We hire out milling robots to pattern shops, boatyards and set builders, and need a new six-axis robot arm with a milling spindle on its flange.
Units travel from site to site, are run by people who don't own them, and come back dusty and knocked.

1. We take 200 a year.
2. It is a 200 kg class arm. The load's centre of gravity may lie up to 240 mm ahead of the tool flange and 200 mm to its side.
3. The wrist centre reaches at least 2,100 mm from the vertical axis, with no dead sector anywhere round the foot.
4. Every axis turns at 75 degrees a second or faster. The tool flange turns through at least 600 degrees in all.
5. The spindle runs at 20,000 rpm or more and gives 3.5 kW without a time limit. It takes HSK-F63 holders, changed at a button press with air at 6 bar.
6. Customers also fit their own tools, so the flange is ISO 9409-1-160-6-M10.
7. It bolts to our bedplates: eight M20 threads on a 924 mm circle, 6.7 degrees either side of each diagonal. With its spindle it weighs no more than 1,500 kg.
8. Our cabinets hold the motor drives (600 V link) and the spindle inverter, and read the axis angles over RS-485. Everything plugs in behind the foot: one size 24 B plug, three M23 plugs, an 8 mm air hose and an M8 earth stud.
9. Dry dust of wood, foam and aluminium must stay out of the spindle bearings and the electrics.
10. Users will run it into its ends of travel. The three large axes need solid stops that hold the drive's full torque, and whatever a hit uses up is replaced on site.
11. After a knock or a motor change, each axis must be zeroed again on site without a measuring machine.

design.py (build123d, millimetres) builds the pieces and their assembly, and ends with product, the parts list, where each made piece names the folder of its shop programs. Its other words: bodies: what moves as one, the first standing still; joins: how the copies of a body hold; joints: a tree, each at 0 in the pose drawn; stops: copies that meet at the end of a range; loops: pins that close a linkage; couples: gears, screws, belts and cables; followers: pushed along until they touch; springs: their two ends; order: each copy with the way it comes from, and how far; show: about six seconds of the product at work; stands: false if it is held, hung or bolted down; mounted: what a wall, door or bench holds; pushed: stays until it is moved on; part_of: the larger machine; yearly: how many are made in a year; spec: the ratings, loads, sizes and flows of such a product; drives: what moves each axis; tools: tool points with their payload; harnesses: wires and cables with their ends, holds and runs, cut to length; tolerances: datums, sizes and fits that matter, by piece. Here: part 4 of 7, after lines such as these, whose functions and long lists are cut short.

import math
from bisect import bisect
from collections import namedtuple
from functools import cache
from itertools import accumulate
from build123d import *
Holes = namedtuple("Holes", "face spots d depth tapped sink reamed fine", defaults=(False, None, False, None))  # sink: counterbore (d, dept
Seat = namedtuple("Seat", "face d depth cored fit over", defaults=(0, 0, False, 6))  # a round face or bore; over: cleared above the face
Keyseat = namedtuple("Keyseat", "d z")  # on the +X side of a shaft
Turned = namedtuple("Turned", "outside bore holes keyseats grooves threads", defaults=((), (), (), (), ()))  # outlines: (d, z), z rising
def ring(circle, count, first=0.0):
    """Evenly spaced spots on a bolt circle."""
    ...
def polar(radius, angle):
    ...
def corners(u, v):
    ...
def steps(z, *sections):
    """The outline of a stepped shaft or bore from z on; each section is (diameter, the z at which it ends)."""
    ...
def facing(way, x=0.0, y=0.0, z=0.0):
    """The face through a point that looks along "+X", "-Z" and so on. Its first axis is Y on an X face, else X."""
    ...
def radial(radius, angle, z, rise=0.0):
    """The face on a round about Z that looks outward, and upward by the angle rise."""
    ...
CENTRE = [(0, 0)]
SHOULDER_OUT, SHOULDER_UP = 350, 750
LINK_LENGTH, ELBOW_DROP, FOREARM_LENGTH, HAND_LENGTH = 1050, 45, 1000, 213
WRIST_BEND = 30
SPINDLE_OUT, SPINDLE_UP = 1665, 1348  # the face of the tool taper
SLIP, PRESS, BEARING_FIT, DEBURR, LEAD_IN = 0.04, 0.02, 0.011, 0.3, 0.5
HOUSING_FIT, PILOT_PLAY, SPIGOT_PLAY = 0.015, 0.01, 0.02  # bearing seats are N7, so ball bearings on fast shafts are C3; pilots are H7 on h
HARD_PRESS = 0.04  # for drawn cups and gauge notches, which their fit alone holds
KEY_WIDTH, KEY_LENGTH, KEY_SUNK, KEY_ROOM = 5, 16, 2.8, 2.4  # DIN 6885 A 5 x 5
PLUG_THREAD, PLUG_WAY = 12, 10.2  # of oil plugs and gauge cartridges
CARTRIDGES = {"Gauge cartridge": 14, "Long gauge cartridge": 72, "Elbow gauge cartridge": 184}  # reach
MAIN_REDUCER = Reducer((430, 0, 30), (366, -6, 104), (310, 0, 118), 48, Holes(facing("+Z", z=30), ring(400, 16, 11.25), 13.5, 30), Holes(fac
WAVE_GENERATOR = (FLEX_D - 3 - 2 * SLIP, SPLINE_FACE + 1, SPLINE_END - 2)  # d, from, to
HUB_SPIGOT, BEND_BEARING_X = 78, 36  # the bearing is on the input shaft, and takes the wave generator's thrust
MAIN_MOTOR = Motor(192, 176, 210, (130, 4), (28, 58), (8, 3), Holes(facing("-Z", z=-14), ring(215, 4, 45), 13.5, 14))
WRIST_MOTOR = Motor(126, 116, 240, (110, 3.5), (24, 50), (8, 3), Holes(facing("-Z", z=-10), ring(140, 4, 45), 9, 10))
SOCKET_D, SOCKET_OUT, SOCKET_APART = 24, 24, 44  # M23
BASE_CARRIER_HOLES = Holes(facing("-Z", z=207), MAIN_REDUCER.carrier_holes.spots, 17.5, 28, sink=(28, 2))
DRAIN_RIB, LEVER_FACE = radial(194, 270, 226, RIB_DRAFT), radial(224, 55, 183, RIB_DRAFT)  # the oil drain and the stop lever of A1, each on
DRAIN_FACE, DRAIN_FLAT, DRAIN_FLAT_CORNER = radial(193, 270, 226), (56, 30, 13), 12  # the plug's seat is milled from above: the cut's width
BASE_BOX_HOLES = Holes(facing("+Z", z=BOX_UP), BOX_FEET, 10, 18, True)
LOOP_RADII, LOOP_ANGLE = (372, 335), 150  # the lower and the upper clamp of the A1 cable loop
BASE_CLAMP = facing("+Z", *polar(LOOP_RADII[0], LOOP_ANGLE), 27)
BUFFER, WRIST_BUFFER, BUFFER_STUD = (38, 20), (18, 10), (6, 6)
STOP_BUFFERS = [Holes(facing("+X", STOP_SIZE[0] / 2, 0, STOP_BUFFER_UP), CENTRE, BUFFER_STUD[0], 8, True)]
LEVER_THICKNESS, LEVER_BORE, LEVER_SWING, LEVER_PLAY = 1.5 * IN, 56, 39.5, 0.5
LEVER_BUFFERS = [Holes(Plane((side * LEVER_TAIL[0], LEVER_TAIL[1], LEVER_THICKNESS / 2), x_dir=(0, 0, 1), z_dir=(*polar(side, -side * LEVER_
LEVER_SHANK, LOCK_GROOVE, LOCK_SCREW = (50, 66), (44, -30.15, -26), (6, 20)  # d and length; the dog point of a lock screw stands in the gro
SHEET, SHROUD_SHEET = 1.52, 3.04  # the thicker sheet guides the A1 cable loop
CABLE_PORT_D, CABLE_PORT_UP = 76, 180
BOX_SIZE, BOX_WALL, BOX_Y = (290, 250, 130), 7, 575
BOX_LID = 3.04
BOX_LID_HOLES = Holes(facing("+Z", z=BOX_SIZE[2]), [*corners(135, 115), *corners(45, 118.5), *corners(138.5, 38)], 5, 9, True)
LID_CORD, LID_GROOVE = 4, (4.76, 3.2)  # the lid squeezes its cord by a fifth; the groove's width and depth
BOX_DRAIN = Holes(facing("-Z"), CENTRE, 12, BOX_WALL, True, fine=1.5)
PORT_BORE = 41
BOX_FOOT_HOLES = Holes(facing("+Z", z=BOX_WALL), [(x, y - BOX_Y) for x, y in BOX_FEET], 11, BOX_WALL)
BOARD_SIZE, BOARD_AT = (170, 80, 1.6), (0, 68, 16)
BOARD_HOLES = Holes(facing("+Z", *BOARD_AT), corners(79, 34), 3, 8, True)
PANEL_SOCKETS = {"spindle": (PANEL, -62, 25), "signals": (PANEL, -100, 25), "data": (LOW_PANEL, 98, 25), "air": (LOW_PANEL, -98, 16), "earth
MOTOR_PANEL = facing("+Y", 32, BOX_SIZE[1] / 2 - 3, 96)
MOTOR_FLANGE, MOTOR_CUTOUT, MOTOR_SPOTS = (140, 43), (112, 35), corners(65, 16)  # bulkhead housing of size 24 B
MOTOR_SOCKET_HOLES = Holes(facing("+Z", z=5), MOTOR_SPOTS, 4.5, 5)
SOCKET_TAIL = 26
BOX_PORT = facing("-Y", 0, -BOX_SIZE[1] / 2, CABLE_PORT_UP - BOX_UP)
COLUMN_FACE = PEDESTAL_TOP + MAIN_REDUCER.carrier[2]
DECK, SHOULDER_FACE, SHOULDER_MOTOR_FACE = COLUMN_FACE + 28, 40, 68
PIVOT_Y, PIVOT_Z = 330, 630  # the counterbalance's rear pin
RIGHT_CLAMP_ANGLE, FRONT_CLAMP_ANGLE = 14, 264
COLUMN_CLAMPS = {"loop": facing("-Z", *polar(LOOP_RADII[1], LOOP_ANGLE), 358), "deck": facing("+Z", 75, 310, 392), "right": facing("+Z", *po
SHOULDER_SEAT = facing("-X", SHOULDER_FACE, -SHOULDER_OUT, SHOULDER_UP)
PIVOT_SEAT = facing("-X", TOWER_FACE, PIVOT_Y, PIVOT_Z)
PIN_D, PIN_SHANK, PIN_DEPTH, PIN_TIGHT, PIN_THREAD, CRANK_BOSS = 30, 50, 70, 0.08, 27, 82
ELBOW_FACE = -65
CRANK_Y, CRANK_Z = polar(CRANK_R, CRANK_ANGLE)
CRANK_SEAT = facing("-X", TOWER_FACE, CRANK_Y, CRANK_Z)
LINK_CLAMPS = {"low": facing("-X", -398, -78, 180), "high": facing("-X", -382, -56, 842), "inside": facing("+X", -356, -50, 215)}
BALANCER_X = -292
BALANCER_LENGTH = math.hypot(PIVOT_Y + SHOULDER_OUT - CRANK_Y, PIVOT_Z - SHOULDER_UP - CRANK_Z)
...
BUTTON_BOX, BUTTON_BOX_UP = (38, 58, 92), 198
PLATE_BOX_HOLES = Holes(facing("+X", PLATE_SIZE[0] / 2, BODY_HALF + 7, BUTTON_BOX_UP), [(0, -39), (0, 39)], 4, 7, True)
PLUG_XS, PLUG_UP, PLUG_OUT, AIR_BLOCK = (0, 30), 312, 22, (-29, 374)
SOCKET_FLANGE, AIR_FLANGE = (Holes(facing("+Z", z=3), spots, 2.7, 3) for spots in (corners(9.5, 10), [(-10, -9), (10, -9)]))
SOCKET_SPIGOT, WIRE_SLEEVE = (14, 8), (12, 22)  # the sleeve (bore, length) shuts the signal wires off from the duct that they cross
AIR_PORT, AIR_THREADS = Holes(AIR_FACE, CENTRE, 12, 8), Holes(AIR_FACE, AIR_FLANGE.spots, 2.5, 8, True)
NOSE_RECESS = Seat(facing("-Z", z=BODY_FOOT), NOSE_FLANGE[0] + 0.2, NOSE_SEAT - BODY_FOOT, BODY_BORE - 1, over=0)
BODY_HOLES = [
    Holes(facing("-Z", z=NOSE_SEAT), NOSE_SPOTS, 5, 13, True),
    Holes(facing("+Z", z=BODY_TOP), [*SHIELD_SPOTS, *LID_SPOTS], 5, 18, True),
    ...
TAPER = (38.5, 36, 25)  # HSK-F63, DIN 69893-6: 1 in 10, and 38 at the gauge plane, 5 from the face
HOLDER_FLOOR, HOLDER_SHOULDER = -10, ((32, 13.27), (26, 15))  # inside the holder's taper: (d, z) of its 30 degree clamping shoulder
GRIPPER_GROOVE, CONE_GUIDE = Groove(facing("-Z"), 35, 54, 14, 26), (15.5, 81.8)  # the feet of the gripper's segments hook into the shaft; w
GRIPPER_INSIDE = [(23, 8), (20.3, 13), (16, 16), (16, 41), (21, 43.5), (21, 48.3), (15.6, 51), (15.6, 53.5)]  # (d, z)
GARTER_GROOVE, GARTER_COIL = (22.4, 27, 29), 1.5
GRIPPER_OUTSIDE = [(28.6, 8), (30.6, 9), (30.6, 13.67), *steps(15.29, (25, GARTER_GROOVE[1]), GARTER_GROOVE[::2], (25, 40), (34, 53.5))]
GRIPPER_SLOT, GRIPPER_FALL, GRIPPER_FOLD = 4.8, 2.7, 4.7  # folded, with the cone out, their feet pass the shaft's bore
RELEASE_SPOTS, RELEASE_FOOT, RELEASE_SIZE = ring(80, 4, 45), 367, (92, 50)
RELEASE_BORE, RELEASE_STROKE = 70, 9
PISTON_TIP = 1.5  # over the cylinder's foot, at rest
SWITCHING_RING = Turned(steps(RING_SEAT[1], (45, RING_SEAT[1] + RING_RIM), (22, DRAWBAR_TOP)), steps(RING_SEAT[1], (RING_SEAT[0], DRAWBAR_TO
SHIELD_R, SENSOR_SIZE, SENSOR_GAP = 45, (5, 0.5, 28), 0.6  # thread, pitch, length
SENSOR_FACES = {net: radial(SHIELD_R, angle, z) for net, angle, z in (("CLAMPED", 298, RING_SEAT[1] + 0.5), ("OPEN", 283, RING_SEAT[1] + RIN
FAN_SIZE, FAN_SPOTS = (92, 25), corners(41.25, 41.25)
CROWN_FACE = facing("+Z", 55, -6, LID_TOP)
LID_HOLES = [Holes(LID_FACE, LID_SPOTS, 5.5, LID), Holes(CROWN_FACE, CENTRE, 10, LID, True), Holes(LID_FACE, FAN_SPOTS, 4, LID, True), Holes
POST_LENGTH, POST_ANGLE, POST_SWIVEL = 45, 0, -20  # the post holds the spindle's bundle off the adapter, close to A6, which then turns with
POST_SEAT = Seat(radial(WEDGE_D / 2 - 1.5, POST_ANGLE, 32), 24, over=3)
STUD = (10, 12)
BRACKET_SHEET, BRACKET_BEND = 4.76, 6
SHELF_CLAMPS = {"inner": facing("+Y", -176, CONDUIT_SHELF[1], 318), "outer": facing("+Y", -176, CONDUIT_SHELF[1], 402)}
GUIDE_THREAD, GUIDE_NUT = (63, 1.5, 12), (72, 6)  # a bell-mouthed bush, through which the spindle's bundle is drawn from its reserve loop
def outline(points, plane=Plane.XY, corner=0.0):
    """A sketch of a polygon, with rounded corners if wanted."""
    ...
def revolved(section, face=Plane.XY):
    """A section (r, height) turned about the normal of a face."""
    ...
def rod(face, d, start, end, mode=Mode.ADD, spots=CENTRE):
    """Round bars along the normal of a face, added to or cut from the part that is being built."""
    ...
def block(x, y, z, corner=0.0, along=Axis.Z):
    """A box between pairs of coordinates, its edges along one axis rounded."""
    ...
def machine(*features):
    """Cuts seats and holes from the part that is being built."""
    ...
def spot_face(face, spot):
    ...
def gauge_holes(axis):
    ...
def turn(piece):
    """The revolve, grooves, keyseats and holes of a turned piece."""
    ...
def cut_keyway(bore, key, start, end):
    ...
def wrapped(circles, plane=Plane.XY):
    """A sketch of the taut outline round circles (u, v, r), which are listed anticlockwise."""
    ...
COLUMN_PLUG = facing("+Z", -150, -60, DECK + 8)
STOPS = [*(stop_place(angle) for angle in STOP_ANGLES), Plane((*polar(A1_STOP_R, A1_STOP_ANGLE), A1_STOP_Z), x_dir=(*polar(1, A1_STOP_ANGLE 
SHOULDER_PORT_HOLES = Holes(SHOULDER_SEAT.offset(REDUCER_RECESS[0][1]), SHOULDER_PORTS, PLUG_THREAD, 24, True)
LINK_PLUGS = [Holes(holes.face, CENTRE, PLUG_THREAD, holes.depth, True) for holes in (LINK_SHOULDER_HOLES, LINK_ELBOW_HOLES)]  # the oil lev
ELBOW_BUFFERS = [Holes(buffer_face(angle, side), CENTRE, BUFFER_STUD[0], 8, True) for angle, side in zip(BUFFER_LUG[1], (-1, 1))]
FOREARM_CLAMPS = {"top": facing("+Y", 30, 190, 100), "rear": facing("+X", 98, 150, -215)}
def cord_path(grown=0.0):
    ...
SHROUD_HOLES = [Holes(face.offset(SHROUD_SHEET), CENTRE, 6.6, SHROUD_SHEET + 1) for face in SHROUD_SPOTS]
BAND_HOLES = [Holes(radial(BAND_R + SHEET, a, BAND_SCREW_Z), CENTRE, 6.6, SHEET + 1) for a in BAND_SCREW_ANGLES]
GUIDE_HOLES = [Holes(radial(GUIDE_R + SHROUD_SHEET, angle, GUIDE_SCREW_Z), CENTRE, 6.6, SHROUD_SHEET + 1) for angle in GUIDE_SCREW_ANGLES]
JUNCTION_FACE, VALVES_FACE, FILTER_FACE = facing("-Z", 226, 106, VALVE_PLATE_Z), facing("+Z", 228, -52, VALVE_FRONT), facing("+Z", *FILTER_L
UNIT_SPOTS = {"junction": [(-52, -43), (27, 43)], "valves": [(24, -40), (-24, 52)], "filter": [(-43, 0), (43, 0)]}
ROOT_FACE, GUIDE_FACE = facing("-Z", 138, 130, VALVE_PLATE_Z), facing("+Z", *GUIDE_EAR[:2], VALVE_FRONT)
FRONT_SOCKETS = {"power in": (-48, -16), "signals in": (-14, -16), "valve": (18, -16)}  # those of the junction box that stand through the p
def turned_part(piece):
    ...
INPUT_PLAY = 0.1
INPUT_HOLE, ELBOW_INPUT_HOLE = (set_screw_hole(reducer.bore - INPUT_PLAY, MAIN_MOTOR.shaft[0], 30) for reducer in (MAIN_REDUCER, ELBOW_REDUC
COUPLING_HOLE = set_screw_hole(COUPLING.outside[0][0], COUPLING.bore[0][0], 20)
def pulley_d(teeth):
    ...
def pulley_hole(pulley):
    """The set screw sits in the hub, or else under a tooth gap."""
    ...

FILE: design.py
def make_gauge_holder():
    with BuildPart() as holder:
        with BuildSketch(Plane.XZ) as side:
            add(outline(HOLDER_OUTLINE))
            fillet(side.vertices().sort_by_distance((*HOLDER_OUTLINE[4], 0))[0], 7)
        extrude(amount=HOLDER_WIDTH / 2, both=True)
        machine(HOLDER_SCREWS, *gauge_holes("A6"))
    return holder.part


def make_adapter_plate():
    with BuildPart() as plate:
        with BuildSketch(facing("+Y", 0, BODY_HALF, PLATE_FOOT + PLATE_SIZE[2] / 2)):
            RectangleRounded(PLATE_SIZE[0], PLATE_SIZE[2], 3)
        extrude(amount=PLATE_SIZE[1])
        machine(PLATE_WEDGE_HOLES, PLATE_BODY_HOLES, PLATE_BOX_HOLES, *PLATE_DOWEL_HOLES)
    return plate.part

def octagon(half, cut):
    return [point for u, v in corners(1, 1) for point in ((u * half, v * (half - cut)), (u * (half - cut), v * half))[:: int(u * v)]]


def fluted_octagon():
    """The outside of the spindle's two extrusions, with three flutes on each cut corner."""
    out = (2 * BODY_HALF - BODY_CUT) / math.sqrt(2) + FLUTE_D / 2 - FLUTE_DEPTH
    with BuildSketch() as sketch:
        add(outline(octagon(BODY_HALF, BODY_CUT), corner=2))
        with PolarLocations(out, 4, 45):
            with Locations([(0, v) for v in FLUTE_SPOTS]):
                Circle(FLUTE_D / 2, mode=Mode.SUBTRACT)
    return sketch.sketch


def in_duct(duct, along, across):
    angle, side = duct
    return Rot(0, 0, angle) * Pos(along, side * across)


DUCT_MOUTHS = [Seat(facing("-Z", *in_duct(duct, *DUCT_MOUTH[:2]).position + (0, 0, BODY_FOOT)), DUCT_MOUTH[2], NOSE_RECESS.depth, over=0) for duct in DUCTS if duct != HOSE_DUCT]


def body_section(bore):
    with BuildSketch() as ducts:
        add(outline(octagon(BODY_HALF - DUCT_WALL, BODY_CUT - 2)))
        Circle(DUCT_RING, mode=Mode.SUBTRACT)
        for angle, width in ((0, DUCT_WEB), (45, DUCT_RIB), (90, DUCT_WEB), (135, DUCT_RIB)):
            Rectangle(3 * BODY_HALF, width, rotation=angle, mode=Mode.SUBTRACT)
        fillet(ducts.vertices(), 1)
    with BuildSketch() as sketch:
        add(fluted_octagon())
        Circle(bore / 2, mode=Mode.SUBTRACT)
        add(ducts.sketch, mode=Mode.SUBTRACT)
        root = DUCT_RING - 4
        for duct in DUCTS:
            tip = SHORT_FIN_TIP if duct == HOSE_DUCT else FIN_TIP
            with Locations([in_duct(duct, (root + tip) / 2, offset) for offset in FIN_OFFSETS]):
                SlotOverall(tip - root, FIN)
    return sketch.sketch


def make_spindle_body():
    with BuildPart() as body:
        extrude(body_section(BODY_BORE).moved(Pos(0, 0, BODY_FOOT)), BODY_TOP - BODY_FOOT)
        rod(Plane.XY, STATOR[0], STATOR[2], BODY_TOP, Mode.SUBTRACT)
        machine(NOSE_RECESS, *DUCT_MOUTHS, *BODY_HOLES)
    return body.part


def rear_cover_section():
    with BuildSketch() as room:
        add(outline(octagon(BODY_HALF - REAR_COVER_WALL, BODY_CUT - 1), corner=2))
        with PolarLocations(math.hypot(*LID_SPOTS[0]) + 3, 4, 45):
            SlotOverall(17, 11, mode=Mode.SUBTRACT)
        with Locations((AIR_BLOCK[0], -BODY_HALF)):
            RectangleRounded(28, 2 * AIR_PORT.depth, 3, mode=Mode.SUBTRACT)
    with BuildSketch() as sketch:
        add(fluted_octagon())
        add(room.sketch, mode=Mode.SUBTRACT)
        with Locations(LID_SPOTS):
            Circle(TIE_ROD_HOLE / 2, mode=Mode.SUBTRACT)
    return sketch.sketch


def make_rear_cover():
    with BuildPart() as cover:
        extrude(rear_cover_section().moved(Pos(0, 0, BODY_TOP)), COVER_TOP - BODY_TOP)
        machine(AIR_PORT, AIR_THREADS)
    return cover.part


def make_spindle_lid():
    with BuildPart() as lid:
        extrude(outline(octagon(BODY_HALF, BODY_CUT), Plane.XY.offset(COVER_TOP), 2), LID_TOP - COVER_TOP)
        machine(*LID_HOLES)
    return lid.part


def resolver_nets(axis):
    return ["EXC_P", "EXC_N", f"SIN{axis}", "MID", f"COS{axis}", "MID"]


def make_resolver_board():
    with BuildPart() as board:
        with BuildSketch():
            Rectangle(*BOARD_SIZE[:2])
            with Locations(BOARD_HOLES.spots):
                Circle(3.2 / 2, mode=Mode.SUBTRACT)
        extrude(amount=BOARD_SIZE[2])
    return board.part


# ======== Bought units and standard parts
def tube(d, bore, start, end):
    """A plain ring, washer or pin; all but thin ones have lead-in chamfers."""
    with BuildPart() as part:
        rod(Plane.XY, d, start, end)
        if bore:
            rod(Plane.XY, bore, start, end, Mode.SUBTRACT)
        if min(d - bore, 2 * (end - start)) > 5:
            chamfer(part.edges().filter_by(GeomType.CIRCLE), LEAD_IN)
    return part.part


def dowel(d, length):
    with BuildPart() as pin:
        rod(Plane.XY, d, 0, length)
        chamfer(pin.edges().filter_by(GeomType.CIRCLE), d / 10)
    return pin.part


def main_bearing(reducer, play):
    """The outline between a reducer's carrier and case: the races of its angular-contact pair."""
    d, start, end = reducer.carrier[0] - SLIP + play, max(reducer.carrier[1], reducer.body[1]) + 6, reducer.body[2] - 8
    return [(d, start - play / 2), (d + 10, start + 5 - play / 2), (d + 10, end - 5 + play / 2), (d, end + play / 2)]


def input_bearing(reducer, play=0.0):
    return ball_track(reducer.bore - 0.08 + play, reducer.carrier[1] + 18, 3)


def reducer_case(reducer, holes=()):
    (flange, low, high), (body, start, end) = reducer.flange, reducer.body
    sections = [(body - SPIGOT_PLAY, low)] * (start < low) + [(flange, high)] + [(body - SPIGOT_PLAY, end)] * (end > high)
    races = main_bearing(reducer, 0.08)
    with BuildPart() as case:
        turn(Turned(steps(start, *sections), [(races[0][0], start), *races, (races[0][0], end)], [reducer.case_holes, *holes]))
    return case.part


def reducer_carrier(reducer):
    """The output carrier; its gearing is left undrawn"""
    d, start, end = reducer.carrier
    with BuildPart() as carrier:
        turn(Turned([(d - SLIP, start), *main_bearing(reducer, 0), (d - SLIP, end)], [(reducer.bore, start), *input_bearing(reducer, 0.08), (reducer.bore, end)], [reducer.carrier_holes]))
    return carrier.part


def input_gear(reducer, gap, hole):
    """The input gear of a main axis, measured from the flange of its motor; its teeth are left undrawn"""
    shaft, length = MAIN_MOTOR.shaft
    with BuildPart() as gear:
        turn(Turned(steps(6, (reducer.bore - INPUT_PLAY, gap + reducer.carrier[2] - 8)), holes=[Holes(facing("-Z", z=6), CENTRE, shaft + SLIP, length - 4), hole]))
        cut_keyway(shaft, MOTOR_KEY, 0, length)
    return gear.part


def input_sleeve(reducer, bore, start, end):
    with BuildPart() as sleeve:
        turn(Turned([(reducer.bore - 0.08, start), *input_bearing(reducer), (reducer.bore - 0.08, end)], steps(start, (bore, end))))
        cut_keyway(bore, SHAFT_KEY, start, end)
    return sleeve.part


def make_wave_generator():
    d, start, end = WAVE_GENERATOR
    with BuildPart() as generator:
        turn(Turned(steps(start, (d, end)), steps(start, (15, end))))
        cut_keyway(15, SHAFT_KEY, start, end)
    return generator.part


BAND_THREADS = [Holes(holes.face.offset(-SHEET - 0.1), CENTRE, 6, 11, True) for holes in BAND_HOLES]


def motor_sockets(motor):
    """The mouths of a motor's angled power and resolver sockets."""
    out = motor.body / 2 + 18
    if motor is MAIN_MOTOR:
        return [facing("-Y", out, -SOCKET_OUT, z) for z in (-70, -70 - SOCKET_APART)]
    return [facing("+Z", out, y, SOCKET_OUT + 40 - motor.length) for y in (-SOCKET_APART / 2, SOCKET_APART / 2)]


def motor_housing(motor):
    plate, circle = motor.holes.depth, math.hypot(*motor.holes.spots[0])
    cut = math.ceil(motor.body - (circle - motor.holes.d) * math.sqrt(2))
    with BuildPart() as housing:
        with BuildSketch():
            RectangleRounded(motor.square, motor.square, 28 if motor is MAIN_MOTOR else 14)
        extrude(amount=-plate)
        for start, end, inset in ((plate, motor.length - 12, 1.5), (plate + 10, motor.length - 62, 0), (motor.length - 59, motor.length - 22, 0), (motor.length - 12, motor.length, 5)):
            extrude(outline(octagon(motor.body / 2 - inset, cut), Plane.XY.offset(-end), 5), end - start)
        rod(Plane.XY, motor.pilot[0] - SPIGOT_PLAY, 0, motor.pilot[1])
        if motor is MAIN_MOTOR:
            rod(Plane.XY, 36, -motor.length - 21, -motor.length)
            rod(Plane.XY, 52, -motor.length - 7, -motor.length)
            rod(Plane.XY, 10, -motor.length - 4, -motor.length, spots=corners(48, 48))
        for mouth in motor_sockets(motor):
            rod(mouth, SOCKET_D, -SOCKET_OUT, 0)
            add(block((-20, 13), (-13, 13), (-SOCKET_OUT - 13, -SOCKET_OUT + 13), 4, Axis.X).moved(mouth.location))
        add(revolved([(0, 6 - motor.length), (0.3 * motor.body, 6 - motor.length), (0.3 * motor.body, -24), (motor.shaft[0] / 2 + 0.04, -24), (motor.shaft[0] / 2 + 0.04, 6), (0, 6)]), mode=Mode.SUBTRACT)
        machine(motor.holes)
    return housing.part


def motor_rotor(motor):
    (d, length), (width, high) = motor.shaft, motor.key
    with BuildPart() as rotor:
        turn(Turned(steps(6.1 - motor.length, (d, 86 - motor.length), (0.6 * motor.body - 2, -24.1), (d + BEARING_FIT, length))))
        add(block((0, d / 2 + high), (-width / 2, width / 2), (8, length - 4), 3.9, Axis.X))
    return rotor.part


def motor_brake(motor):
    return tube(0.6 * motor.body, motor.shaft[0] + 0.08, 46 - motor.length, 80 - motor.length)


def motor_resolver(motor):
    return tube(0.6 * motor.body, motor.shaft[0] + 1, 12 - motor.length, 34 - motor.length)


def ball_track(d, z, rise):
    return [(d, z - abs(rise)), (d + 2 * rise, z), (d, z + abs(rise))]


def race(bearing, play=0.0):
    d = round(bearing.bore + 0.32 * (bearing.outside - bearing.bore), 1) + play
    return [(d, 0), *ball_track(d, bearing.width / 2, -1.5), (d, bearing.width)]


def inner_ring(bearing):
    return turned_part(Turned(race(bearing), steps(0, (bearing.bore, bearing.width))))


def outer_ring(bearing):
    return turned_part(Turned(steps(0, (bearing.outside, bearing.width)), race(bearing, 0.08)))


def belt(teeth, centres):
    """A toothed belt from the origin along +Y; its teeth are left off"""
    with BuildPart() as band:
        with BuildSketch():
            with Locations((0, centres / 2)):
                SlotCenterToCenter(centres, pulley_d(teeth) + 0.1 + 2 * BELT_BACK, rotation=90)
                SlotCenterToCenter(centres, pulley_d(teeth) + 0.1, rotation=90, mode=Mode.SUBTRACT)
        extrude(amount=BELT_WIDTH)
    return band.part


def wrist_belt(centres, idler):
    """A toothed belt round two pulleys and an idler; its teeth are left off"""
    inside = pulley_d(WRIST_TEETH) / 2 + 0.05
    path = lambda radius: wrapped([(0, 0, radius), (*idler, radius), (0, centres, radius)])
    with BuildPart() as band:
        extrude(path(inside + BELT_BACK) - path(inside), BELT_WIDTH, dir=(0, 0, 1))
    return band.part


def needle_bearing(bearing):
    """A drawn cup; its needles are left undrawn"""
    return tube(bearing.outside + HARD_PRESS, bearing.bore + 0.05, 0, bearing.width)


def steady_bush(name):
    bore, outside, width = STEADY_BUSHES[name]
    return tube(outside, bore + 2 * SLIP, STEADY_Z, STEADY_Z + width)


def circlip(name):
    groove, free, thickness, spiral = CIRCLIPS[name]
    outside, bore = max(groove, free), min(groove, free)
    with BuildPart() as clip:
        with BuildSketch():
            Circle(outside / 2)
            Circle(bore / 2, mode=Mode.SUBTRACT)
            with Locations((outside / 2, 0)):
                Rectangle(outside / 2, 2 if spiral else outside / 4, mode=Mode.SUBTRACT)
            if not spiral:
                with Locations([polar((outside + bore) / 4, angle) for angle in (-27, 27)]):
                    Circle((outside - bore) / 8, mode=Mode.SUBTRACT)
        extrude(amount=thickness)
    return clip.part


def make_key():
    with BuildPart() as key:
        with BuildSketch():
            SlotOverall(KEY_LENGTH, KEY_WIDTH, rotation=90)
        extrude(amount=KEY_WIDTH)
    return key.part


CAP_HEADS = {2.5: (4.5, 2), 3: (5.5, 2.5), 4: (7, 3), 5: (8.5, 4), 6: (10, 5), 8: (13, 6), 10: (16, 8), 12: (18, 10), 16: (24, 14)}  # ISO 4762: head, key
HEX_HEADS = {6: (10, 4), 8: (13, 5.3), 20: (30, 12.5)}  # ISO 4017: across the flats, height


def hex_socket(top, across, depth):
    with BuildSketch(Plane.XY.offset(top)) as socket:
        RegularPolygon(across / 2, 6, major_radius=False)
    extrude(socket.sketch, -depth, mode=Mode.SUBTRACT)


@cache
def cap_screw(d, length):
    head, key = CAP_HEADS[d]
    with BuildPart() as screw:
        add(revolved([(0, -length), (d / 2 - 0.4, -length), (d / 2, 0.4 - length), (d / 2, 0), (head / 2, 0), (head / 2, 0.9 * d), (0.44 * head, d), (0, d)]))
        hex_socket(d, key, 0.55 * d)
    return screw.part


def make_button_screw():
    with BuildPart() as screw:
        add(revolved([(0, -10), (3, -10), (3, 0), (5.25, 0), (5.25, 0.5), (4.75, 1.3), (3.8, 2.4), (2.4, 3.3), (0, 3.3)]))
        hex_socket(3.3, 4, 2.2)
    return screw.part


def set_screw(d, length):
    with BuildPart() as screw:
        add(revolved([(0, -length), (0.38 * d, -length), (d / 2, 0.12 * d - length), (d / 2, 0), (0, 0)]))
        hex_socket(0, d / 2, 0.38 * length)
    return screw.part


def make_lock_screw():
    """A set screw with a dog point; the origin is at its tip."""
    d, length = LOCK_SCREW
    with BuildPart() as screw:
        add(revolved([(0, 0), (2, 0), (2, 3.2), (d / 2, 4), (d / 2, length), (0, length)]))
        hex_socket(length, d / 2, 3.5)
    return screw.part


@cache
def hex_bolt(d, length):
    across, height = HEX_HEADS[d]
    with BuildPart() as bolt:
        with BuildSketch():
            RegularPolygon(across / 2, 6, major_radius=False)
        extrude(amount=height)
        add(revolved([(0, 0), (0.6 * across, 0), (0.6 * across, 0.85 * height), (0.49 * across, height), (0, height)]), mode=Mode.INTERSECT)
        rod(Plane.XY, d, -length, 0)
    return bolt.part


def hex_nut(d, across, height):
    with BuildPart() as nut:
        with BuildSketch():
            RegularPolygon(across / 2, 6, major_radius=False)
        extrude(amount=height)
        add(revolved([(d / 2, 0), (0.49 * across, 0), (0.59 * across, d / 10), (0.59 * across, height - d / 10), (0.49 * across, height), (d / 2, height)]), mode=Mode.INTERSECT)
    return nut.part


def guide_nut():
    across, height = GUIDE_NUT
    with BuildPart() as nut:
        with BuildSketch():
            RegularPolygon(across / 2, 8, major_radius=False, rotation=22.5)
            Circle(GUIDE_THREAD[0] / 2, mode=Mode.SUBTRACT)
        extrude(amount=height)
    return nut.part


def make_lifting_eye():
    """DIN 580, M16."""
    with BuildPart() as eye:
        add(revolved([(0, -27), (8, -27), (8, 0), (17.5, 0), (17.5, 5), (11, 12), (0, 12)]))
        with Locations(Plane.XZ.shift_origin((0, 0, 33))):
            Torus(24.5, 7)
    return eye.part


def buffer(d, height):
    with BuildPart() as part:
        rod(Plane.XY, d, 0, height)
        fillet(part.edges().sort_by(Axis.Z)[-1], height / 5)
        rod(Plane.XY, BUFFER_STUD[0], -BUFFER_STUD[1], 0)
    return part.part


def gauge_cartridge(name):
    """Its sprung pin is drawn at rest; the mastering gauge screws on in place of the cap."""
    reach = CARTRIDGES[name]
    return turned_part(Turned([(0.6, -reach), *steps(1.7 - reach, (4, 5 - reach), (9.8, -8), (PLUG_THREAD, 0), (19, 4), (14, 11))]))


OIL_FITTINGS = {"Bleed valve": [(8, 10)], "Filling coupling": [(12, 12), (17, 28)], "Pressure gauge": [(12, 10), (50, 34)], "Burst disc": [(14, 12)]}  # (d, z) above the hexagon


def oil_fitting(name):
    with BuildPart() as fitting:
        turn(Turned(steps(-10, (OIL_PORTS[name].d, 3), *OIL_FITTINGS[name])))
        add(hex_nut(6, 19, 6))
    return fitting.part


def make_screw_plug():
    with BuildPart() as plug:
        turn(Turned(steps(-12, (12, 0), (18, 3))))
        hex_socket(3, 6, 6)
    return plug.part


def make_rod_end():
    """Its ball and the two screws that lock its thread are left undrawn"""
    head, width, shank, length = ROD_END
    with BuildPart() as end:
        rod(facing("+X"), head, -width / 2, width / 2)
        add(revolved([(0, 22), (width / 2 - 1, 22), (shank / 2, 32), (shank / 2, length), (0, length)]))
        rod(facing("+X"), PIN_D, -width, width, Mode.SUBTRACT)
        rod(Plane.XY, ROD_THREAD[0], length - ROD_ENGAGED - 1, length, Mode.SUBTRACT)
    return end.part


def make_accumulator():
    d, length = ACCUMULATOR
    with BuildPart() as vessel:
        rod(Plane.XY, d, 20, length - 10)
        fillet(vessel.edges().filter_by(GeomType.CIRCLE), d / 2 - 6)
        turn(Turned(steps(-12, (18, 0), (34, 26), (24, length))))
        rod(Plane.XY, 9, -12, 50, Mode.SUBTRACT)
        rod(Plane.XY, d - 18, 44, length - 36, Mode.SUBTRACT)
    return vessel.part


def cable_clamp(clamp):
    """A two-part clamp, drawn shut, with a stud under its foot; the cables run along X."""
    centre, foot = facing("+X", z=clamp.height), max(0, clamp.height - clamp.outside / 2 - 6)
    with BuildPart() as part:
        rod(centre, clamp.outside, -clamp.width / 2, clamp.width / 2)
        add(block((-clamp.width / 2, clamp.width / 2), (-0.3 * clamp.outside, 0.3 * clamp.outside), (foot, clamp.height)))
        add(block((2 - clamp.width / 2, clamp.width / 2 - 2), (-clamp.outside / 2 - 3, clamp.outside / 2 + 3), (clamp.height - 7, clamp.height + 7)))
        rod(centre, clamp.bore, -clamp.width, clamp.width, Mode.SUBTRACT)
        rod(Plane.XY, STUD[0], -STUD[1], foot)
        if foot:
            rod(Plane.XY, 16, 0, 5)
    return part.part


def panel_socket(hole):
    """A socket that screws into a wall; the outside is +Z."""
    with BuildPart() as socket:
        turn(Turned(steps(-SOCKET_TAIL, (hole, 0), (hole + 9, 4), (hole + 2, 22)), holes=[Holes(facing("+Z", z=22), CENTRE, hole - 5, 14)]))
    return socket.part


def make_motor_socket():
    """A bulkhead housing with its frame of six modules; the outside is +Z."""
    with BuildPart() as socket:
        for (length, width), start, end, mode in ((MOTOR_FLANGE, 0, 5, Mode.ADD), ((120, MOTOR_FLANGE[1] - 1), 5, 28, Mode.ADD), ((MOTOR_CUTOUT[0] - 1, MOTOR_CUTOUT[1] - 1), -SOCKET_TAIL, 0, Mode.ADD), (MOTOR_CUTOUT, 16, 28, Mode.SUBTRACT)):
            add(block((-length / 2, length / 2), (-width / 2, width / 2), (start, end), 4), mode=mode)
        machine(MOTOR_SOCKET_HOLES)
    return socket.part


def make_earth_stud():
    with BuildPart() as stud:
        turn(Turned(steps(-8, (8, 0), (17, 2), (8, 24))))
        add([hex_nut(7, 13, 6.8).moved(Pos(0, 0, z)) for z in (2, 13)])
    return stud.part


def make_port_grommet():
    return turned_part(Turned(steps(-13, (CABLE_PORT_D + 6, -10), (CABLE_PORT_D, 0), (CABLE_PORT_D + 10, 3)), steps(-13, (PORT_BORE, 3))))


def make_lid_seal():
    path = cord_path().wire().moved(Pos(0, 0, LID_CORD / 2 - LID_GROOVE[1]))
    with BuildPart() as cord:
        with BuildSketch(Plane(path @ 0, z_dir=path % 0)):
            Circle(LID_CORD / 2)
        sweep(path=path)
    return cord.part


def make_box_drain():
    with BuildPart() as drain:
        turn(Turned(steps(-BOX_WALL, (BOX_DRAIN.d, 1), (15, 9)), steps(-BOX_WALL, (4, 9))))
        add(hex_nut(6, 17, 5))
    return drain.part


SOCKET_MOUTH, SOCKET_BARREL = 11, 21.5


def make_spindle_socket():
    """An angled M23 socket on its flange; the plug comes from +Y."""
    barrel, half = facing("+Y", z=PLUG_OUT), SOCKET_BARREL / 2
    with BuildPart() as socket:
        extrude(outline(octagon(half, 5.5), barrel.offset(SOCKET_MOUTH - 1), 3), 1 - SOCKET_MOUTH - half)
        extrude(outline([(-7, -half + 2), (-5, -half), (5, -half), (7, -half + 2), (7, 8), (-7, 8)], corner=1.5), PLUG_OUT)
        split(bisect_by=Plane((0, -half, PLUG_OUT + 1), z_dir=(0, 1, -1)))
        add(block((-12, 12), (-13, 13), (0, 3), 2.5))
        rod(barrel, 20, SOCKET_MOUTH - 1, SOCKET_MOUTH + 8)
        rod(Plane.XY, SOCKET_SPIGOT[0] - 0.2, -SOCKET_SPIGOT[1], 0)
        machine(SOCKET_FLANGE)
    return socket.part


def spindle_plug(length):
    """Its coupling nut, its shell and its cable gland."""
    with BuildPart() as plug:
        turn(Turned(steps(0, (22.5, 22), (20, 23), (SOCKET_BARREL, length - 16), (18, length - 14), (20.5, length - 4), (17, length)), holes=[Holes(facing("-Z"), CENTRE, 20, 10)]))
        with BuildSketch(Plane.XY.offset(length - 13)):
            RegularPolygon(9.8, 6, major_radius=False)
        extrude(amount=7)
    return plug.part


POWER_PLUG, SIGNAL_PLUG = 68, 50
AIR_BANJOS = [(-9.5, 2, 9, 21), (9.5, 2, 9, 21), (0, 0, 13.5, 32)]  # x, y, d, height
AIR_NIPPLES = [facing("+Y", x, 17, height - 7) for x, _, _, height in AIR_BANJOS]


def make_air_block():
    """Three banjo fittings on one flange, each with its hose tail."""
    with BuildPart() as part:
        add(block((-14.5, 14.5), (-13, 13), (0, 3), 4))
        for (x, y, d, height), nipple in zip(AIR_BANJOS, AIR_NIPPLES):
            add(turned_part(Turned(steps(2, (d, height - 2), (d - 2, height)))).moved(Pos(x, y)))
            rod(nipple, 6, y - 17, -6)
            rod(nipple, 8.5, -7, 0)
            extrude(outline(ring(d / 2.4, 6), facing("+Z", x, y, height)), -2.5, mode=Mode.SUBTRACT)
        rod(Plane.XY, AIR_PORT.d - 0.2, -8, 0)
        rod(Plane.XY, 5, -8, AIR_BANJOS[-1][3] - 5, Mode.SUBTRACT)
        machine(AIR_FLANGE)
    return part.part


def make_vent():
    return turned_part(Turned(steps(-5, (5, 0), (9, 12), (7, 16)), steps(-5, (2.5, 16))))


PURGE_R = 72  # where the seal air's hose runs down its duct
ELBOW_MOUTH = facing("+Y", 0, 9, PURGE_R - NOSE_D / 2)


def make_seal_air_elbow():
    with BuildPart() as elbow:
        turn(Turned(steps(-5, (5, 0), (8, 12), (9, 23), (7, 26)), holes=[Holes(facing("-Z", z=-5), CENTRE, 2.5, 24)]))
        rod(ELBOW_MOUTH, 7.5, -6, 0)
        hex_socket(26, 3, 2.5)
    return elbow.part


def make_tool_holder():
    """An HSK-F63 collet chuck for ER32."""
    with BuildPart() as holder:
        turn(Turned([*steps(-74, (40, -48), (52, -26)), (63, -26), (63, -22), (56, -20), (56, -16), (63, -14), (63, 0), (TAPER[0] + PRESS, 0), (TAPER[1] + PRESS, TAPER[2])], [(32, -74), (23, -42), *steps(-42, (18, HOLDER_FLOOR), (26, 3)), (HOLDER_SHOULDER[0][0], 3), *HOLDER_SHOULDER, (HOLDER_SHOULDER[1][0], TAPER[2])]))
        add([block((23, 30), (-20, 20), (-49, -36)).rotate(Axis.Z, angle) for angle in range(55, 360, 60)], mode=Mode.SUBTRACT)
    return holder.part


def make_collet():
    with BuildPart() as collet:
        turn(Turned([(28, -81), (32, -77), (32, -74), (23.3, -43)], steps(-81, (16 - PRESS, -43))))
        add([block((0, 18), (-0.4, 0.4), (-82, -48) if k % 2 else (-76, -42)).rotate(Axis.Z, 45 * k) for k in range(8)], mode=Mode.SUBTRACT)
    return collet.part


def make_collet_nut():
    with BuildPart() as nut:
        turn(Turned(steps(-81, (50, -58)), [(28, -81), (32, -77), *steps(-77, (40, -58))]))
        add([block((22.5, 27), (-3, 3), (-86, -68), 2.9, Axis.X).rotate(Axis.Z, 60 * k) for k in range(6)], mode=Mode.SUBTRACT)
    return nut.part


CUTTER_TIP = -125


def make_cutter():
    with BuildSketch(Plane.XY.offset(CUTTER_TIP)) as flutes:
        Circle(7.9)
        with PolarLocations(7.5, 3):
            Circle(4.2, mode=Mode.SUBTRACT)
    with BuildPart() as cutter:
        add(Solid.extrude_linear_with_rotation(flutes.sketch.face(), (0, 0, CUTTER_TIP), (0, 0, 24), 80))
        rod(Plane.XY, 16, CUTTER_TIP + 24, -46)
    return cutter.part


def ring_nut(thread_d, nose, d, height):
    """A lock nut with four slots."""
    with BuildPart() as nut:
        turn(Turned([(nose, 0), (d, 2.5), (d, height)], steps(0, (thread_d, height))))
        add([block((d / 2 - 2.5, d), (-3, 3), (-1, height + 1)).rotate(Axis.Z, 90 * k) for k in range(4)], mode=Mode.SUBTRACT)
    return nut.part


def make_gripper():
    """One of six segments: its claw lies behind the holder's shoulder, and its foot in the shaft's groove."""
    with BuildPart() as segment:
        revolve(outline([(d / 2, z) for d, z in [*GRIPPER_INSIDE, *GRIPPER_OUTSIDE[::-1]]], Plane.XZ), Axis.Z)
        extrude(outline([(0, 0), polar(30, -30), polar(30, 30)], Plane((GRIPPER_SLOT, 0, 0))), GRIPPER_GROOVE.depth, mode=Mode.INTERSECT)
    return segment.part


def make_garter_spring():
    """Its coils are left undrawn"""
    d, start, end = GARTER_GROOVE
    with BuildPart() as spring:
        with Locations((0, 0, (start + end) / 2)):
            Torus((d + GARTER_COIL) / 2, GARTER_COIL / 2)
    return spring.part


def make_sensor():
    """It looks along -Z."""
    return turned_part(Turned(steps(0, SENSOR_SIZE[::2])))


def make_release_cylinder():
    """Release air goes to the closed room over the piston. Cleaning air has its own way, through the head and a lance that is sealed in the piston. The return spring is left undrawn"""
    d, height = RELEASE_SIZE
    (release, cleaning), head = (port.origin for port in RELEASE_PORTS), height - 6
    release_way = [release, (release.X, 0, release.Z), (-41, 0, release.Z), (-41, 0, head - 1), (-33, 0, head - 1)]
    cleaning_way = [cleaning, (cleaning.X, 0, cleaning.Z), (cleaning.X, 0, head + 3), (0, 0, head + 3), (0, 0, LANCE[1])]
    with BuildPart() as cylinder:
        turn(Turned([*steps(0, (d, height - 12)), (d - 18, height)], steps(0, (SWITCHING_RING.outside[0][0] + 3, 2), (20.1, 6), (RELEASE_BORE, head), (0, height)), [RELEASE_HOLES, Holes(radial(d / 2, 0, 8), CENTRE, 2, 12)]))
        add(block((-56, -36), (-6, 6), (release.Z - 5, height)))
        rod(Plane.XY, *LANCE, head)
        for turns in (release_way, cleaning_way):
            for start, finish in zip(map(Vector, turns), map(Vector, turns[1:])):
                rod(Plane(start, z_dir=finish - start), 2, 0, (finish - start).length + 1.2, Mode.SUBTRACT)
    return cylinder.part


RELEASE_HOLES = Holes(facing("+Z", z=RELEASE_SIZE[1]), RELEASE_SPOTS, 5.5, RELEASE_SIZE[1], sink=(9.5, 12))
RELEASE_PORTS, FAN_SOCKET = [facing("-Y", -51, -6, z) for z in (16, 36)], facing("-Y", 10, -FAN_SIZE[0] / 2, 8)
LANCE = (5, 30)  # d, and z of its tip
FAN_HOLES = Holes(facing("-Z"), FAN_SPOTS, 4.5, FAN_SIZE[1])

def make_release_piston():
    top = RELEASE_SIZE[1] - 6
    return turned_part(Turned(steps(PISTON_TIP, (20, 6 + RELEASE_STROKE), (RELEASE_BORE - 0.1, top - 2), (16, top)), steps(PISTON_TIP, (3, LANCE[1] - 2), (LANCE[0] + SLIP, top))))


def make_fan():
    side, height = FAN_SIZE
    with BuildPart() as fan:
        add(block((-side / 2, side / 2), (-side / 2, side / 2), (0, height), 5))
        rod(Plane.XY, side - 4, 0, height, Mode.SUBTRACT)
        rod(Plane.XY, 36, 0, height - 3)
        add([block((0, side / 2 - 1), (-2, 2), (0, 2)).rotate(Axis.Z, 90 * k) for k in range(4)])
        add([block((14, 41), (-10, 10), (-0.6, 0.6)).rotate(Axis.X, 50).moved(Pos(0, 0, 13)).rotate(Axis.Z, 360 * k / 7) for k in range(7)])
        machine(FAN_HOLES)
    return fan.part


BUTTON_BOX_HOLES = Holes(facing("+Z", z=BUTTON_BOX[0]), PLATE_BOX_HOLES.spots, 4.5, BUTTON_BOX[0], sink=(8, 4))
BUTTONS = {"stop": (18, 15), "release": (18, -16)}
BUTTON_GLAND = facing("+Y", 14, BUTTON_BOX[2] / 2 + 14, 22)
BUTTON_THREADS = Holes(BUTTON_BOX_HOLES.face, list(BUTTONS.values()), 16, 6, True)
BUTTON_LID, BUTTON_LID_THREADS = 12, Holes(BUTTON_BOX_HOLES.face.offset(-4), [(BUTTON_BOX[1] - 14, y) for _, y in BUTTON_BOX_HOLES.spots], 4, 18, True)


def make_button_box():
    height, width, length = BUTTON_BOX
    with BuildPart() as box:
        add(block((-7, width - 7), (-length / 2, length / 2), (0, height), 5))
        add(block((5, width - 10), (10 - length / 2, length / 2 - 10), (3, height - 6)), mode=Mode.SUBTRACT)
        seam = (height - BUTTON_LID - 0.8, height - BUTTON_LID)
        add(block((-8, width), (-length, length), seam) - block((-6.4, width - 7.6), (0.6 - length / 2, length / 2 - 0.6), seam, 4.4), mode=Mode.SUBTRACT)
        rod(BUTTON_GLAND, 15, -15, 0)
        rod(BUTTON_LID_THREADS.face, 8, 0, 4, Mode.SUBTRACT, BUTTON_LID_THREADS.spots)
        machine(BUTTON_BOX_HOLES, BUTTON_THREADS, BUTTON_LID_THREADS)
    return box.part


def make_stop_button():
    return turned_part(Turned([*steps(-24, (16, 0), (20, 14)), (28, 20), (28, 26), (20, 30)]))


def make_release_button():
    return turned_part(Turned(steps(-24, (16, 0), (20, 5), (16, 8))))


def unit_holes(name):
    return Holes(facing("+Z", z=4), UNIT_SPOTS[name], 5.5, 4)


JUNCTION_SOCKETS = {**{name: facing("-Z", *spot, -14) for name, spot in FRONT_SOCKETS.items()}, **{name: facing("+Y", x, 52, z) for name, x, z in (("power out", 46, 22), ("signals out", 8, 20), ("buttons", -18, 20), ("small valves", -46, 38))}}
SOCKET_SIZES = {"power in": 22, "signals in": 22, "valve": 10, "power out": 22, "signals out": 14, "buttons": 14, "small valves": 10}
VALVE_LEVELS = (20, 42, 64)  # three valves lie stacked on the side of their manifold
VALVE_PORTS = {"air": facing("-Y", -24, -58, 18), "small coils": facing("-Y", -14, -62, 58), "coil": facing("+Y", 14, 76, VALVE_LEVELS[2]), **{f"hose {k}": facing("+X", 8, -26, z) for k, z in enumerate(VALVE_LEVELS, 1)}}
FILTER_D, FILTER_LENGTH, KNOB = 70, 84, (56, 143)  # the knob's d and the height of its face
BONNET_THREAD = Holes(facing("+Z", z=FILTER_LENGTH), CENTRE, 40, 10, True, fine=1.5)
FILTER_PORTS = {"in": facing("+Y", 0, 50, 46), "out": facing("-Z", z=-16)}


def make_junction_box():
    with BuildPart() as box:
        add(block((-64, 64), (-50, 50), (0, 4), 5))
        add(block((-64, 64), (-36, 36), (0, 48), 7))
        for name, socket in JUNCTION_SOCKETS.items():
            rod(socket, SOCKET_SIZES[name], -18, 0)
        machine(unit_holes("junction"))
    return box.part


def make_valve_block():
    with BuildPart() as valves:
        add(block((-40, 40), (-48, 60), (0, 4), 4))
        add(block((-38, -6), (-46, 44), (0, 78), 3))
        add([block((-8, 36), (-8, 44), (z - 10, z + 10), 2) for z in VALVE_LEVELS])
        add(block((0, 28), (42, 62), (VALVE_LEVELS[2] - 10, VALVE_LEVELS[2] + 18), 3))
        for port in VALVE_PORTS.values():
            rod(port, 13, -20, 0)
        machine(unit_holes("valves"))
    return valves.part


def make_air_filter():
    with BuildPart() as unit:
        add(block((-50, 50), (-10, 10), (0, 4), 8))
        turn(Turned([*steps(0, (FILTER_D, 26), (FILTER_D + 4, 66), (FILTER_D, FILTER_LENGTH - 6)), (KNOB[0] + 2, FILTER_LENGTH)]))
        for port in FILTER_PORTS.values():
            rod(port, 17, -18, 0)
        machine(unit_holes("filter"), BONNET_THREAD)
    return unit.part


def make_regulator_head():
    """The knob, and the gauge that stands on its neck."""
    d, top = KNOB
    gauge = facing("+Y", 0, 0, FILTER_LENGTH + 27)
    with BuildPart() as head:
        turn(Turned([*steps(FILTER_LENGTH - BONNET_THREAD.depth, (BONNET_THREAD.d, FILTER_LENGTH), (d - 8, top - 26), (d, top - 2)), (d - 4, top)]))
        rod(gauge, 14, 0, 34)
        rod(gauge, 52, 32, 54)
    return head.part


# ======== Where the links stand
HERE = Location()
SHOULDER = Pos(0, -SHOULDER_OUT, SHOULDER_UP)
ARM = SHOULDER * Pos(0, 0, LINK_LENGTH - ELBOW_DROP) * Rot(90, 0, 0)
WRIST = ARM * Pos(0, 0, FOREARM_LENGTH)
HAND = WRIST * Rot(WRIST_BEND, 0, 0)
SPINDLE = Pos(0, -SPINDLE_OUT, SPINDLE_UP)
LEFTWARD, BACKWARD = facing("-X").location, facing("-Z").location
BOX = Pos(0, BOX_Y, BASE_BOX_HOLES.face.origin.Z)
GROMMET_PLACE = BOX * BOX_PORT.location
PANEL_PLACES = {"motors": BOX * MOTOR_PANEL.location, **{name: BOX * spot_face(face, (x, 0)).location for name, (face, x, _) in PANEL_SOCKETS.items()}}
MAIN_REDUCERS = [facing("-Z", z=COLUMN_FACE).location, SHOULDER_SEAT.location]
ELBOW, ROLL, BEND, TWIST = ARM * FOREARM_ELBOW_SEAT.location, ARM * Pos(0, 0, ROLL_FACE), WRIST * facing("+X").location, HAND * Pos(0, 0, TWIST_FACE)
BEND_OUTPUT = HAND * facing("+X").location
MAIN_MOTORS = [facing("-Z", z=DECK).location, facing("-X", SHOULDER_MOTOR_FACE, -SHOULDER_OUT, SHOULDER_UP).location * Rot(0, 0, 90), ARM * facing("-X", ELBOW_MOTOR_FACE, ELBOW_DROP).location * Rot(0, 0, 90)]
WRIST_MOTORS = [ARM * Pos(0, MOTOR_PITCH, MOTOR_FACE), ARM * Pos(0, -MOTOR_PITCH, MOTOR_FACE), ARM * Pos(0, 0, MOTOR_FACE - SPACER_LENGTH)]
MAIN_GAP, ELBOW_GAP = DECK - COLUMN_FACE, ELBOW_MOTOR_FACE - ELBOW_FACE  # from a motor's flange to its reducer's
MOTOR_PLATE = ARM * Pos(0, 0, MOTOR_FACE)
BEND_CROSS, TWIST_CROSS = (WRIST * Pos(0, 0, z) * LEFTWARD for z in CROSS_SHAFTS)
BEND_AXIS, SLEEVE_AXIS = WRIST * LEFTWARD, HAND * LEFTWARD
CRANK = Vector(BALANCER_X, CRANK_Y - SHOULDER_OUT, CRANK_Z + SHOULDER_UP)
BALANCER = Plane((BALANCER_X, PIVOT_Y, PIVOT_Z), x_dir=(1, 0, 0), z_dir=CRANK - (BALANCER_X, PIVOT_Y, PIVOT_Z)).location
CYLINDER, MANIFOLD = BALANCER * Pos(0, 0, BARREL_START), BALANCER * Pos(0, 0, BARREL_START + BARREL_LENGTH)
PISTON_Z = BALANCER_LENGTH - ROD_END[3] + ROD_ENGAGED - ROD_LENGTH
PINS = [PIVOT_SEAT.location, SHOULDER * CRANK_SEAT.location]
LEVER = LEVER_FACE.offset(LEVER_PLAY).location
GAUGE_PLACES = {axis: place * gauge.face.location for (axis, gauge), place in zip(GAUGES.items(), (HERE, SHOULDER, ARM, ARM, WRIST, HAND))}
NOTCH_PLACES = {axis: place * face.location for (axis, (face, _)), place in zip(NOTCH_FACES.items(), (HERE, HERE, SHOULDER, WRIST, HAND))}
SMALL_MITRES, LARGE_MITRES = [ARM * Pos(0, 0, TWIST_APEX) * BACKWARD, BEND_CROSS, TWIST_CROSS, HAND], [ARM * Pos(0, 0, BEND_APEX) * BACKWARD, SLEEVE_AXIS]
GRIPPERS = [SPINDLE * Rot(0, 0, angle) for angle in range(0, 360, 60)]
FAN, RELEASE = SPINDLE * Pos(0, 0, COVER_TOP - FAN_SIZE[1]), SPINDLE * Pos(0, 0, RELEASE_FOOT)
SENSOR_PLACES = [SPINDLE * face.offset(SWITCHING_RING.outside[0][0] / 2 + SENSOR_GAP - SHIELD_R).location for face in SENSOR_FACES.values()]
SENSOR_NUTS = [SPINDLE * face.location for face in SENSOR_FACES.values()]
BUTTON_PLACE = SPINDLE * PLATE_BOX_HOLES.face.location
PLUGS = [SPINDLE * Pos(x, -BODY_HALF - PLUG_OUT, PLUG_UP + SOCKET_MOUTH) for x in PLUG_XS]
JUNCTION, VALVES, FILTER = (ARM * face.location for face in (JUNCTION_FACE, VALVES_FACE, FILTER_FACE))
FLIPPED = Pos(0, 0, PULLEY_WIDTH + PULLEY_FLANGE - 0.1) * BACKWARD  # the second pulley of a pair has its flange on the other side
BELT_EDGE = PULLEY_FLANGE + 0.2


def up(z):
    return Pos(0, 0, z)


def mouths(place, *patterns):
    """Where the head of a screw bears, at each hole of the patterns."""
    return [place * spot_face(holes.face, spot).offset(-holes.sink[1] if holes.sink else 0).location for holes in patterns for spot in holes.spots]


def clamp_place(place, face, along):
    return place * Plane(face.origin, x_dir=along, z_dir=face.z_dir).location


def round_a1(angle):
    return (*polar(1, angle - 90), 0)


TRUNK_CLAMPS = [clamp_place(HERE, BASE_CLAMP, round_a1(LOOP_ANGLE + 180)), clamp_place(HERE, COLUMN_CLAMPS["loop"], round_a1(LOOP_ANGLE)), clamp_place(HERE, COLUMN_CLAMPS["deck"], (1, -0.2, 0))]
LARGE_CLAMPS = [clamp_place(HERE, COLUMN_CLAMPS["right"], round_a1(RIGHT_CLAMP_ANGLE)), clamp_place(HERE, COLUMN_CLAMPS["front"], round_a1(FRONT_CLAMP_ANGLE)), clamp_place(SHOULDER, LINK_CLAMPS["low"], (0, 0, 1)), clamp_place(ARM, SHELF_CLAMPS["outer"], (1, 0, -0.25))]
GUIDE_CLAMPS = [clamp_place(SHOULDER, LINK_CLAMPS["high"], (0, 0.4, 1))]
MEDIUM_CLAMPS = [clamp_place(HERE, COLUMN_CLAMPS["under"], (-1, 0, 0)), clamp_place(SHOULDER, LINK_CLAMPS["inside"], (0, 0, 1)), clamp_place(ARM, SHELF_CLAMPS["inner"], (1, 0, 0))]
TOP_CLAMPS, SMALL_CLAMPS = [clamp_place(ARM, FOREARM_CLAMPS["top"], (0.5, 0, -1))], [clamp_place(ARM, FOREARM_CLAMPS["rear"], (0, -0.7, -1))]
POST, GUIDE = HAND * up(HAND_LENGTH) * POST_SEAT.face.location, ARM * GUIDE_FACE.location
ROOT_CLAMPS, CROWN_CLAMPS = [clamp_place(ARM, ROOT_FACE, (-0.3, 1, 0)), POST * up(POST_LENGTH) * Rot(0, 0, POST_SWIVEL)], [clamp_place(SPINDLE, CROWN_FACE, (0.4, 1, 0))]
CLAMP_NUTS = [ARM * face.offset(-BRACKET_SHEET).location * BACKWARD for face in (*SHELF_CLAMPS.values(), ROOT_FACE)]
KEYED = [  # shaft, its place, the keyseat, the hub, the body
    *((f"{name}-1", ARM, Keyseat(LONG_SHAFTS[name][0], z), hub, body) for name, hubs, body in (("A4 drive tube", ("A4 tube pulley-1", "A4 reducer input-1"), "A4 tube"), ("A5 drive tube", ("A5 tube pulley-1", "Large mitre gear-1"), "A5 tube"), ("A6 drive shaft", ("Coupling-1", "Small mitre gear-1"), "A6 shaft")) for z, hub in zip(LONG_SHAFTS[name][4], hubs)),
    *((f"{name}-1", place, keyseat, hub, name) for name, piece, place, hubs in (
        ("A5 cross shaft", BEVEL_SHAFTS["A5 cross shaft"], BEND_CROSS, ("Small mitre gear-2", "Wrist pulley-1")),
        ("A6 cross shaft", BEVEL_SHAFTS["A6 cross shaft"], TWIST_CROSS, ("Small mitre gear-3", "Wrist pulley-2")),
        ("A6 input shaft", BEVEL_SHAFTS["A6 input shaft"], HAND, ("Small mitre gear-4", "A6 reducer input-1")),
        ("A5 input shaft", BEND_SHAFT, BEND_AXIS, ("A5 reducer input-1", "Wrist pulley-3")),
        ("A6 sleeve", TWIST_SLEEVE, SLEEVE_AXIS, ("Large mitre gear-2", "Sleeve pulley-1")),
    ) for keyseat, hub in zip(piece.keyseats, hubs)),
]
PULLEY_PLACES = {
    "A4 motor pulley": [ARM * Pos(0, MOTOR_PITCH, ROLL_BELT_Z - BELT_EDGE)],
    "A5 motor pulley": [ARM * Pos(0, -MOTOR_PITCH, BEND_BELT_Z - BELT_EDGE)],
    "A4 tube pulley": [ARM * up(ROLL_BELT_Z - BELT_EDGE) * FLIPPED],
    "A5 tube pulley": [ARM * up(BEND_BELT_Z - BELT_EDGE) * FLIPPED],
    "Wrist pulley": [BEND_CROSS * up(OUTER_PULLEY), TWIST_CROSS * up(INNER_PULLEY), BEND_AXIS * up(OUTER_PULLEY) * FLIPPED],
    "Sleeve pulley": [SLEEVE_AXIS * up(INNER_PULLEY) * FLIPPED],
}
INPUT_GEARS = ["Main reducer input-1", "Main reducer input-2", "A3 reducer input-1"]
COUPLING_PLACE = WRIST_MOTORS[2] * up(5) * Rot(0, 0, 180)
SET_SCREWS = {**{f"{name}-{k}": (place, pulley_hole(PULLEYS[name])) for name, places in PULLEY_PLACES.items() for k, place in enumerate(places, 1)}, "Coupling-1": (COUPLING_PLACE, COUPLING_HOLE), **dict(zip(INPUT_GEARS, zip(MAIN_MOTORS, (INPUT_HOLE, INPUT_HOLE, ELBOW_INPUT_HOLE))))}  # by their hubs
IDLERS = [WRIST * face.location for face in IDLER_FACES]
IDLER_BEARINGS = [place * up(rise) for place, rise in zip(IDLERS, IDLER_RISES)]
SMALL_BEARINGS = [*(place * up(MITRE_BACK) for place in SMALL_MITRES[1:]), HAND * up(BEARINGS_END - SMALL_BEARING.width), BEND * up(BEND_BEARING_X)]
CROSS_BEARINGS = [place * up(BEARINGS_END - CROSS_BEARING.width) for place in (BEND_CROSS, TWIST_CROSS)]
SLEEVE_BEARINGS = [BEND_AXIS * up(MITRE_BACK), ARM * up(GEAR_BEARING_Z)]
BUFFERS = [*mouths(STOPS[0], *STOP_BUFFERS), *mouths(STOPS[1], *STOP_BUFFERS), *mouths(ARM, *ELBOW_BUFFERS), *mouths(LEVER, *LEVER_BUFFERS)]
OIL_PLUGS = [COLUMN_PLUG.location, HAND * HAND_PLUG.location, *mouths(SHOULDER, *LINK_PLUGS), DRAIN_FACE.location, *(at * up(-SHOULDER_PORT_HOLES.depth) * BACKWARD for at in mouths(HERE, SHOULDER_PORT_HOLES)), *(place * face.location for place, ports in ((ARM, ELBOW_PORTS), (WRIST, GEAR_ROOM_PORTS)) for face, _ in ports)]
BUTTON_SCREWS = [*mouths(HERE, *SHROUD_HOLES), *mouths(MAIN_REDUCERS[1], *BAND_HOLES), *mouths(HERE, *GUIDE_HOLES)]
DOWELS = [*mouths(ARM, PLATE_DOWELS), *mouths(HAND * up(HAND_LENGTH), *WEDGE_DOWELS), *mouths(SPINDLE, MOUNT_DOWELS)]
MOTOR_WASHERS = [*mouths(WRIST_MOTORS[0], WRIST_MOTOR.holes), *mouths(WRIST_MOTORS[1], WRIST_MOTOR.holes)]
MOUNT_SCREWS = mouths(SPINDLE * Pos(0, PLATE_SIZE[1], 0), MOUNT_THREADS)

SCREWS = {  # unless outside: thread, length, places, body
    "A1 carrier screw": (16, 50, mouths(HERE, BASE_CARRIER_HOLES), "base"),
    "Box foot screw": (10, 20, mouths(BOX, BOX_FOOT_HOLES), "base"),
    "Box lid screw": (5, 10, mouths(BOX * up(BOX_LID), BOX_LID_HOLES), "base"),
    "Socket screw": (4, 10, mouths(PANEL_PLACES["motors"], MOTOR_SOCKET_HOLES), "base"),
    "Board screw": (3, 8, mouths(BOX * up(BOARD_SIZE[2]), BOARD_HOLES), "base"),
    "A1 case screw": (12, 45, mouths(MAIN_REDUCERS[0], MAIN_REDUCER.case_holes), "column"),
    "A2 case screw": (12, 45, mouths(MAIN_REDUCERS[1], MAIN_REDUCER.case_holes), "column"),
    "A1 motor screw": (12, 30, mouths(MAIN_MOTORS[0], MAIN_MOTOR.holes), "column"),
    "A2 motor screw": (12, 30, mouths(MAIN_MOTORS[1], MAIN_MOTOR.holes), "column"),
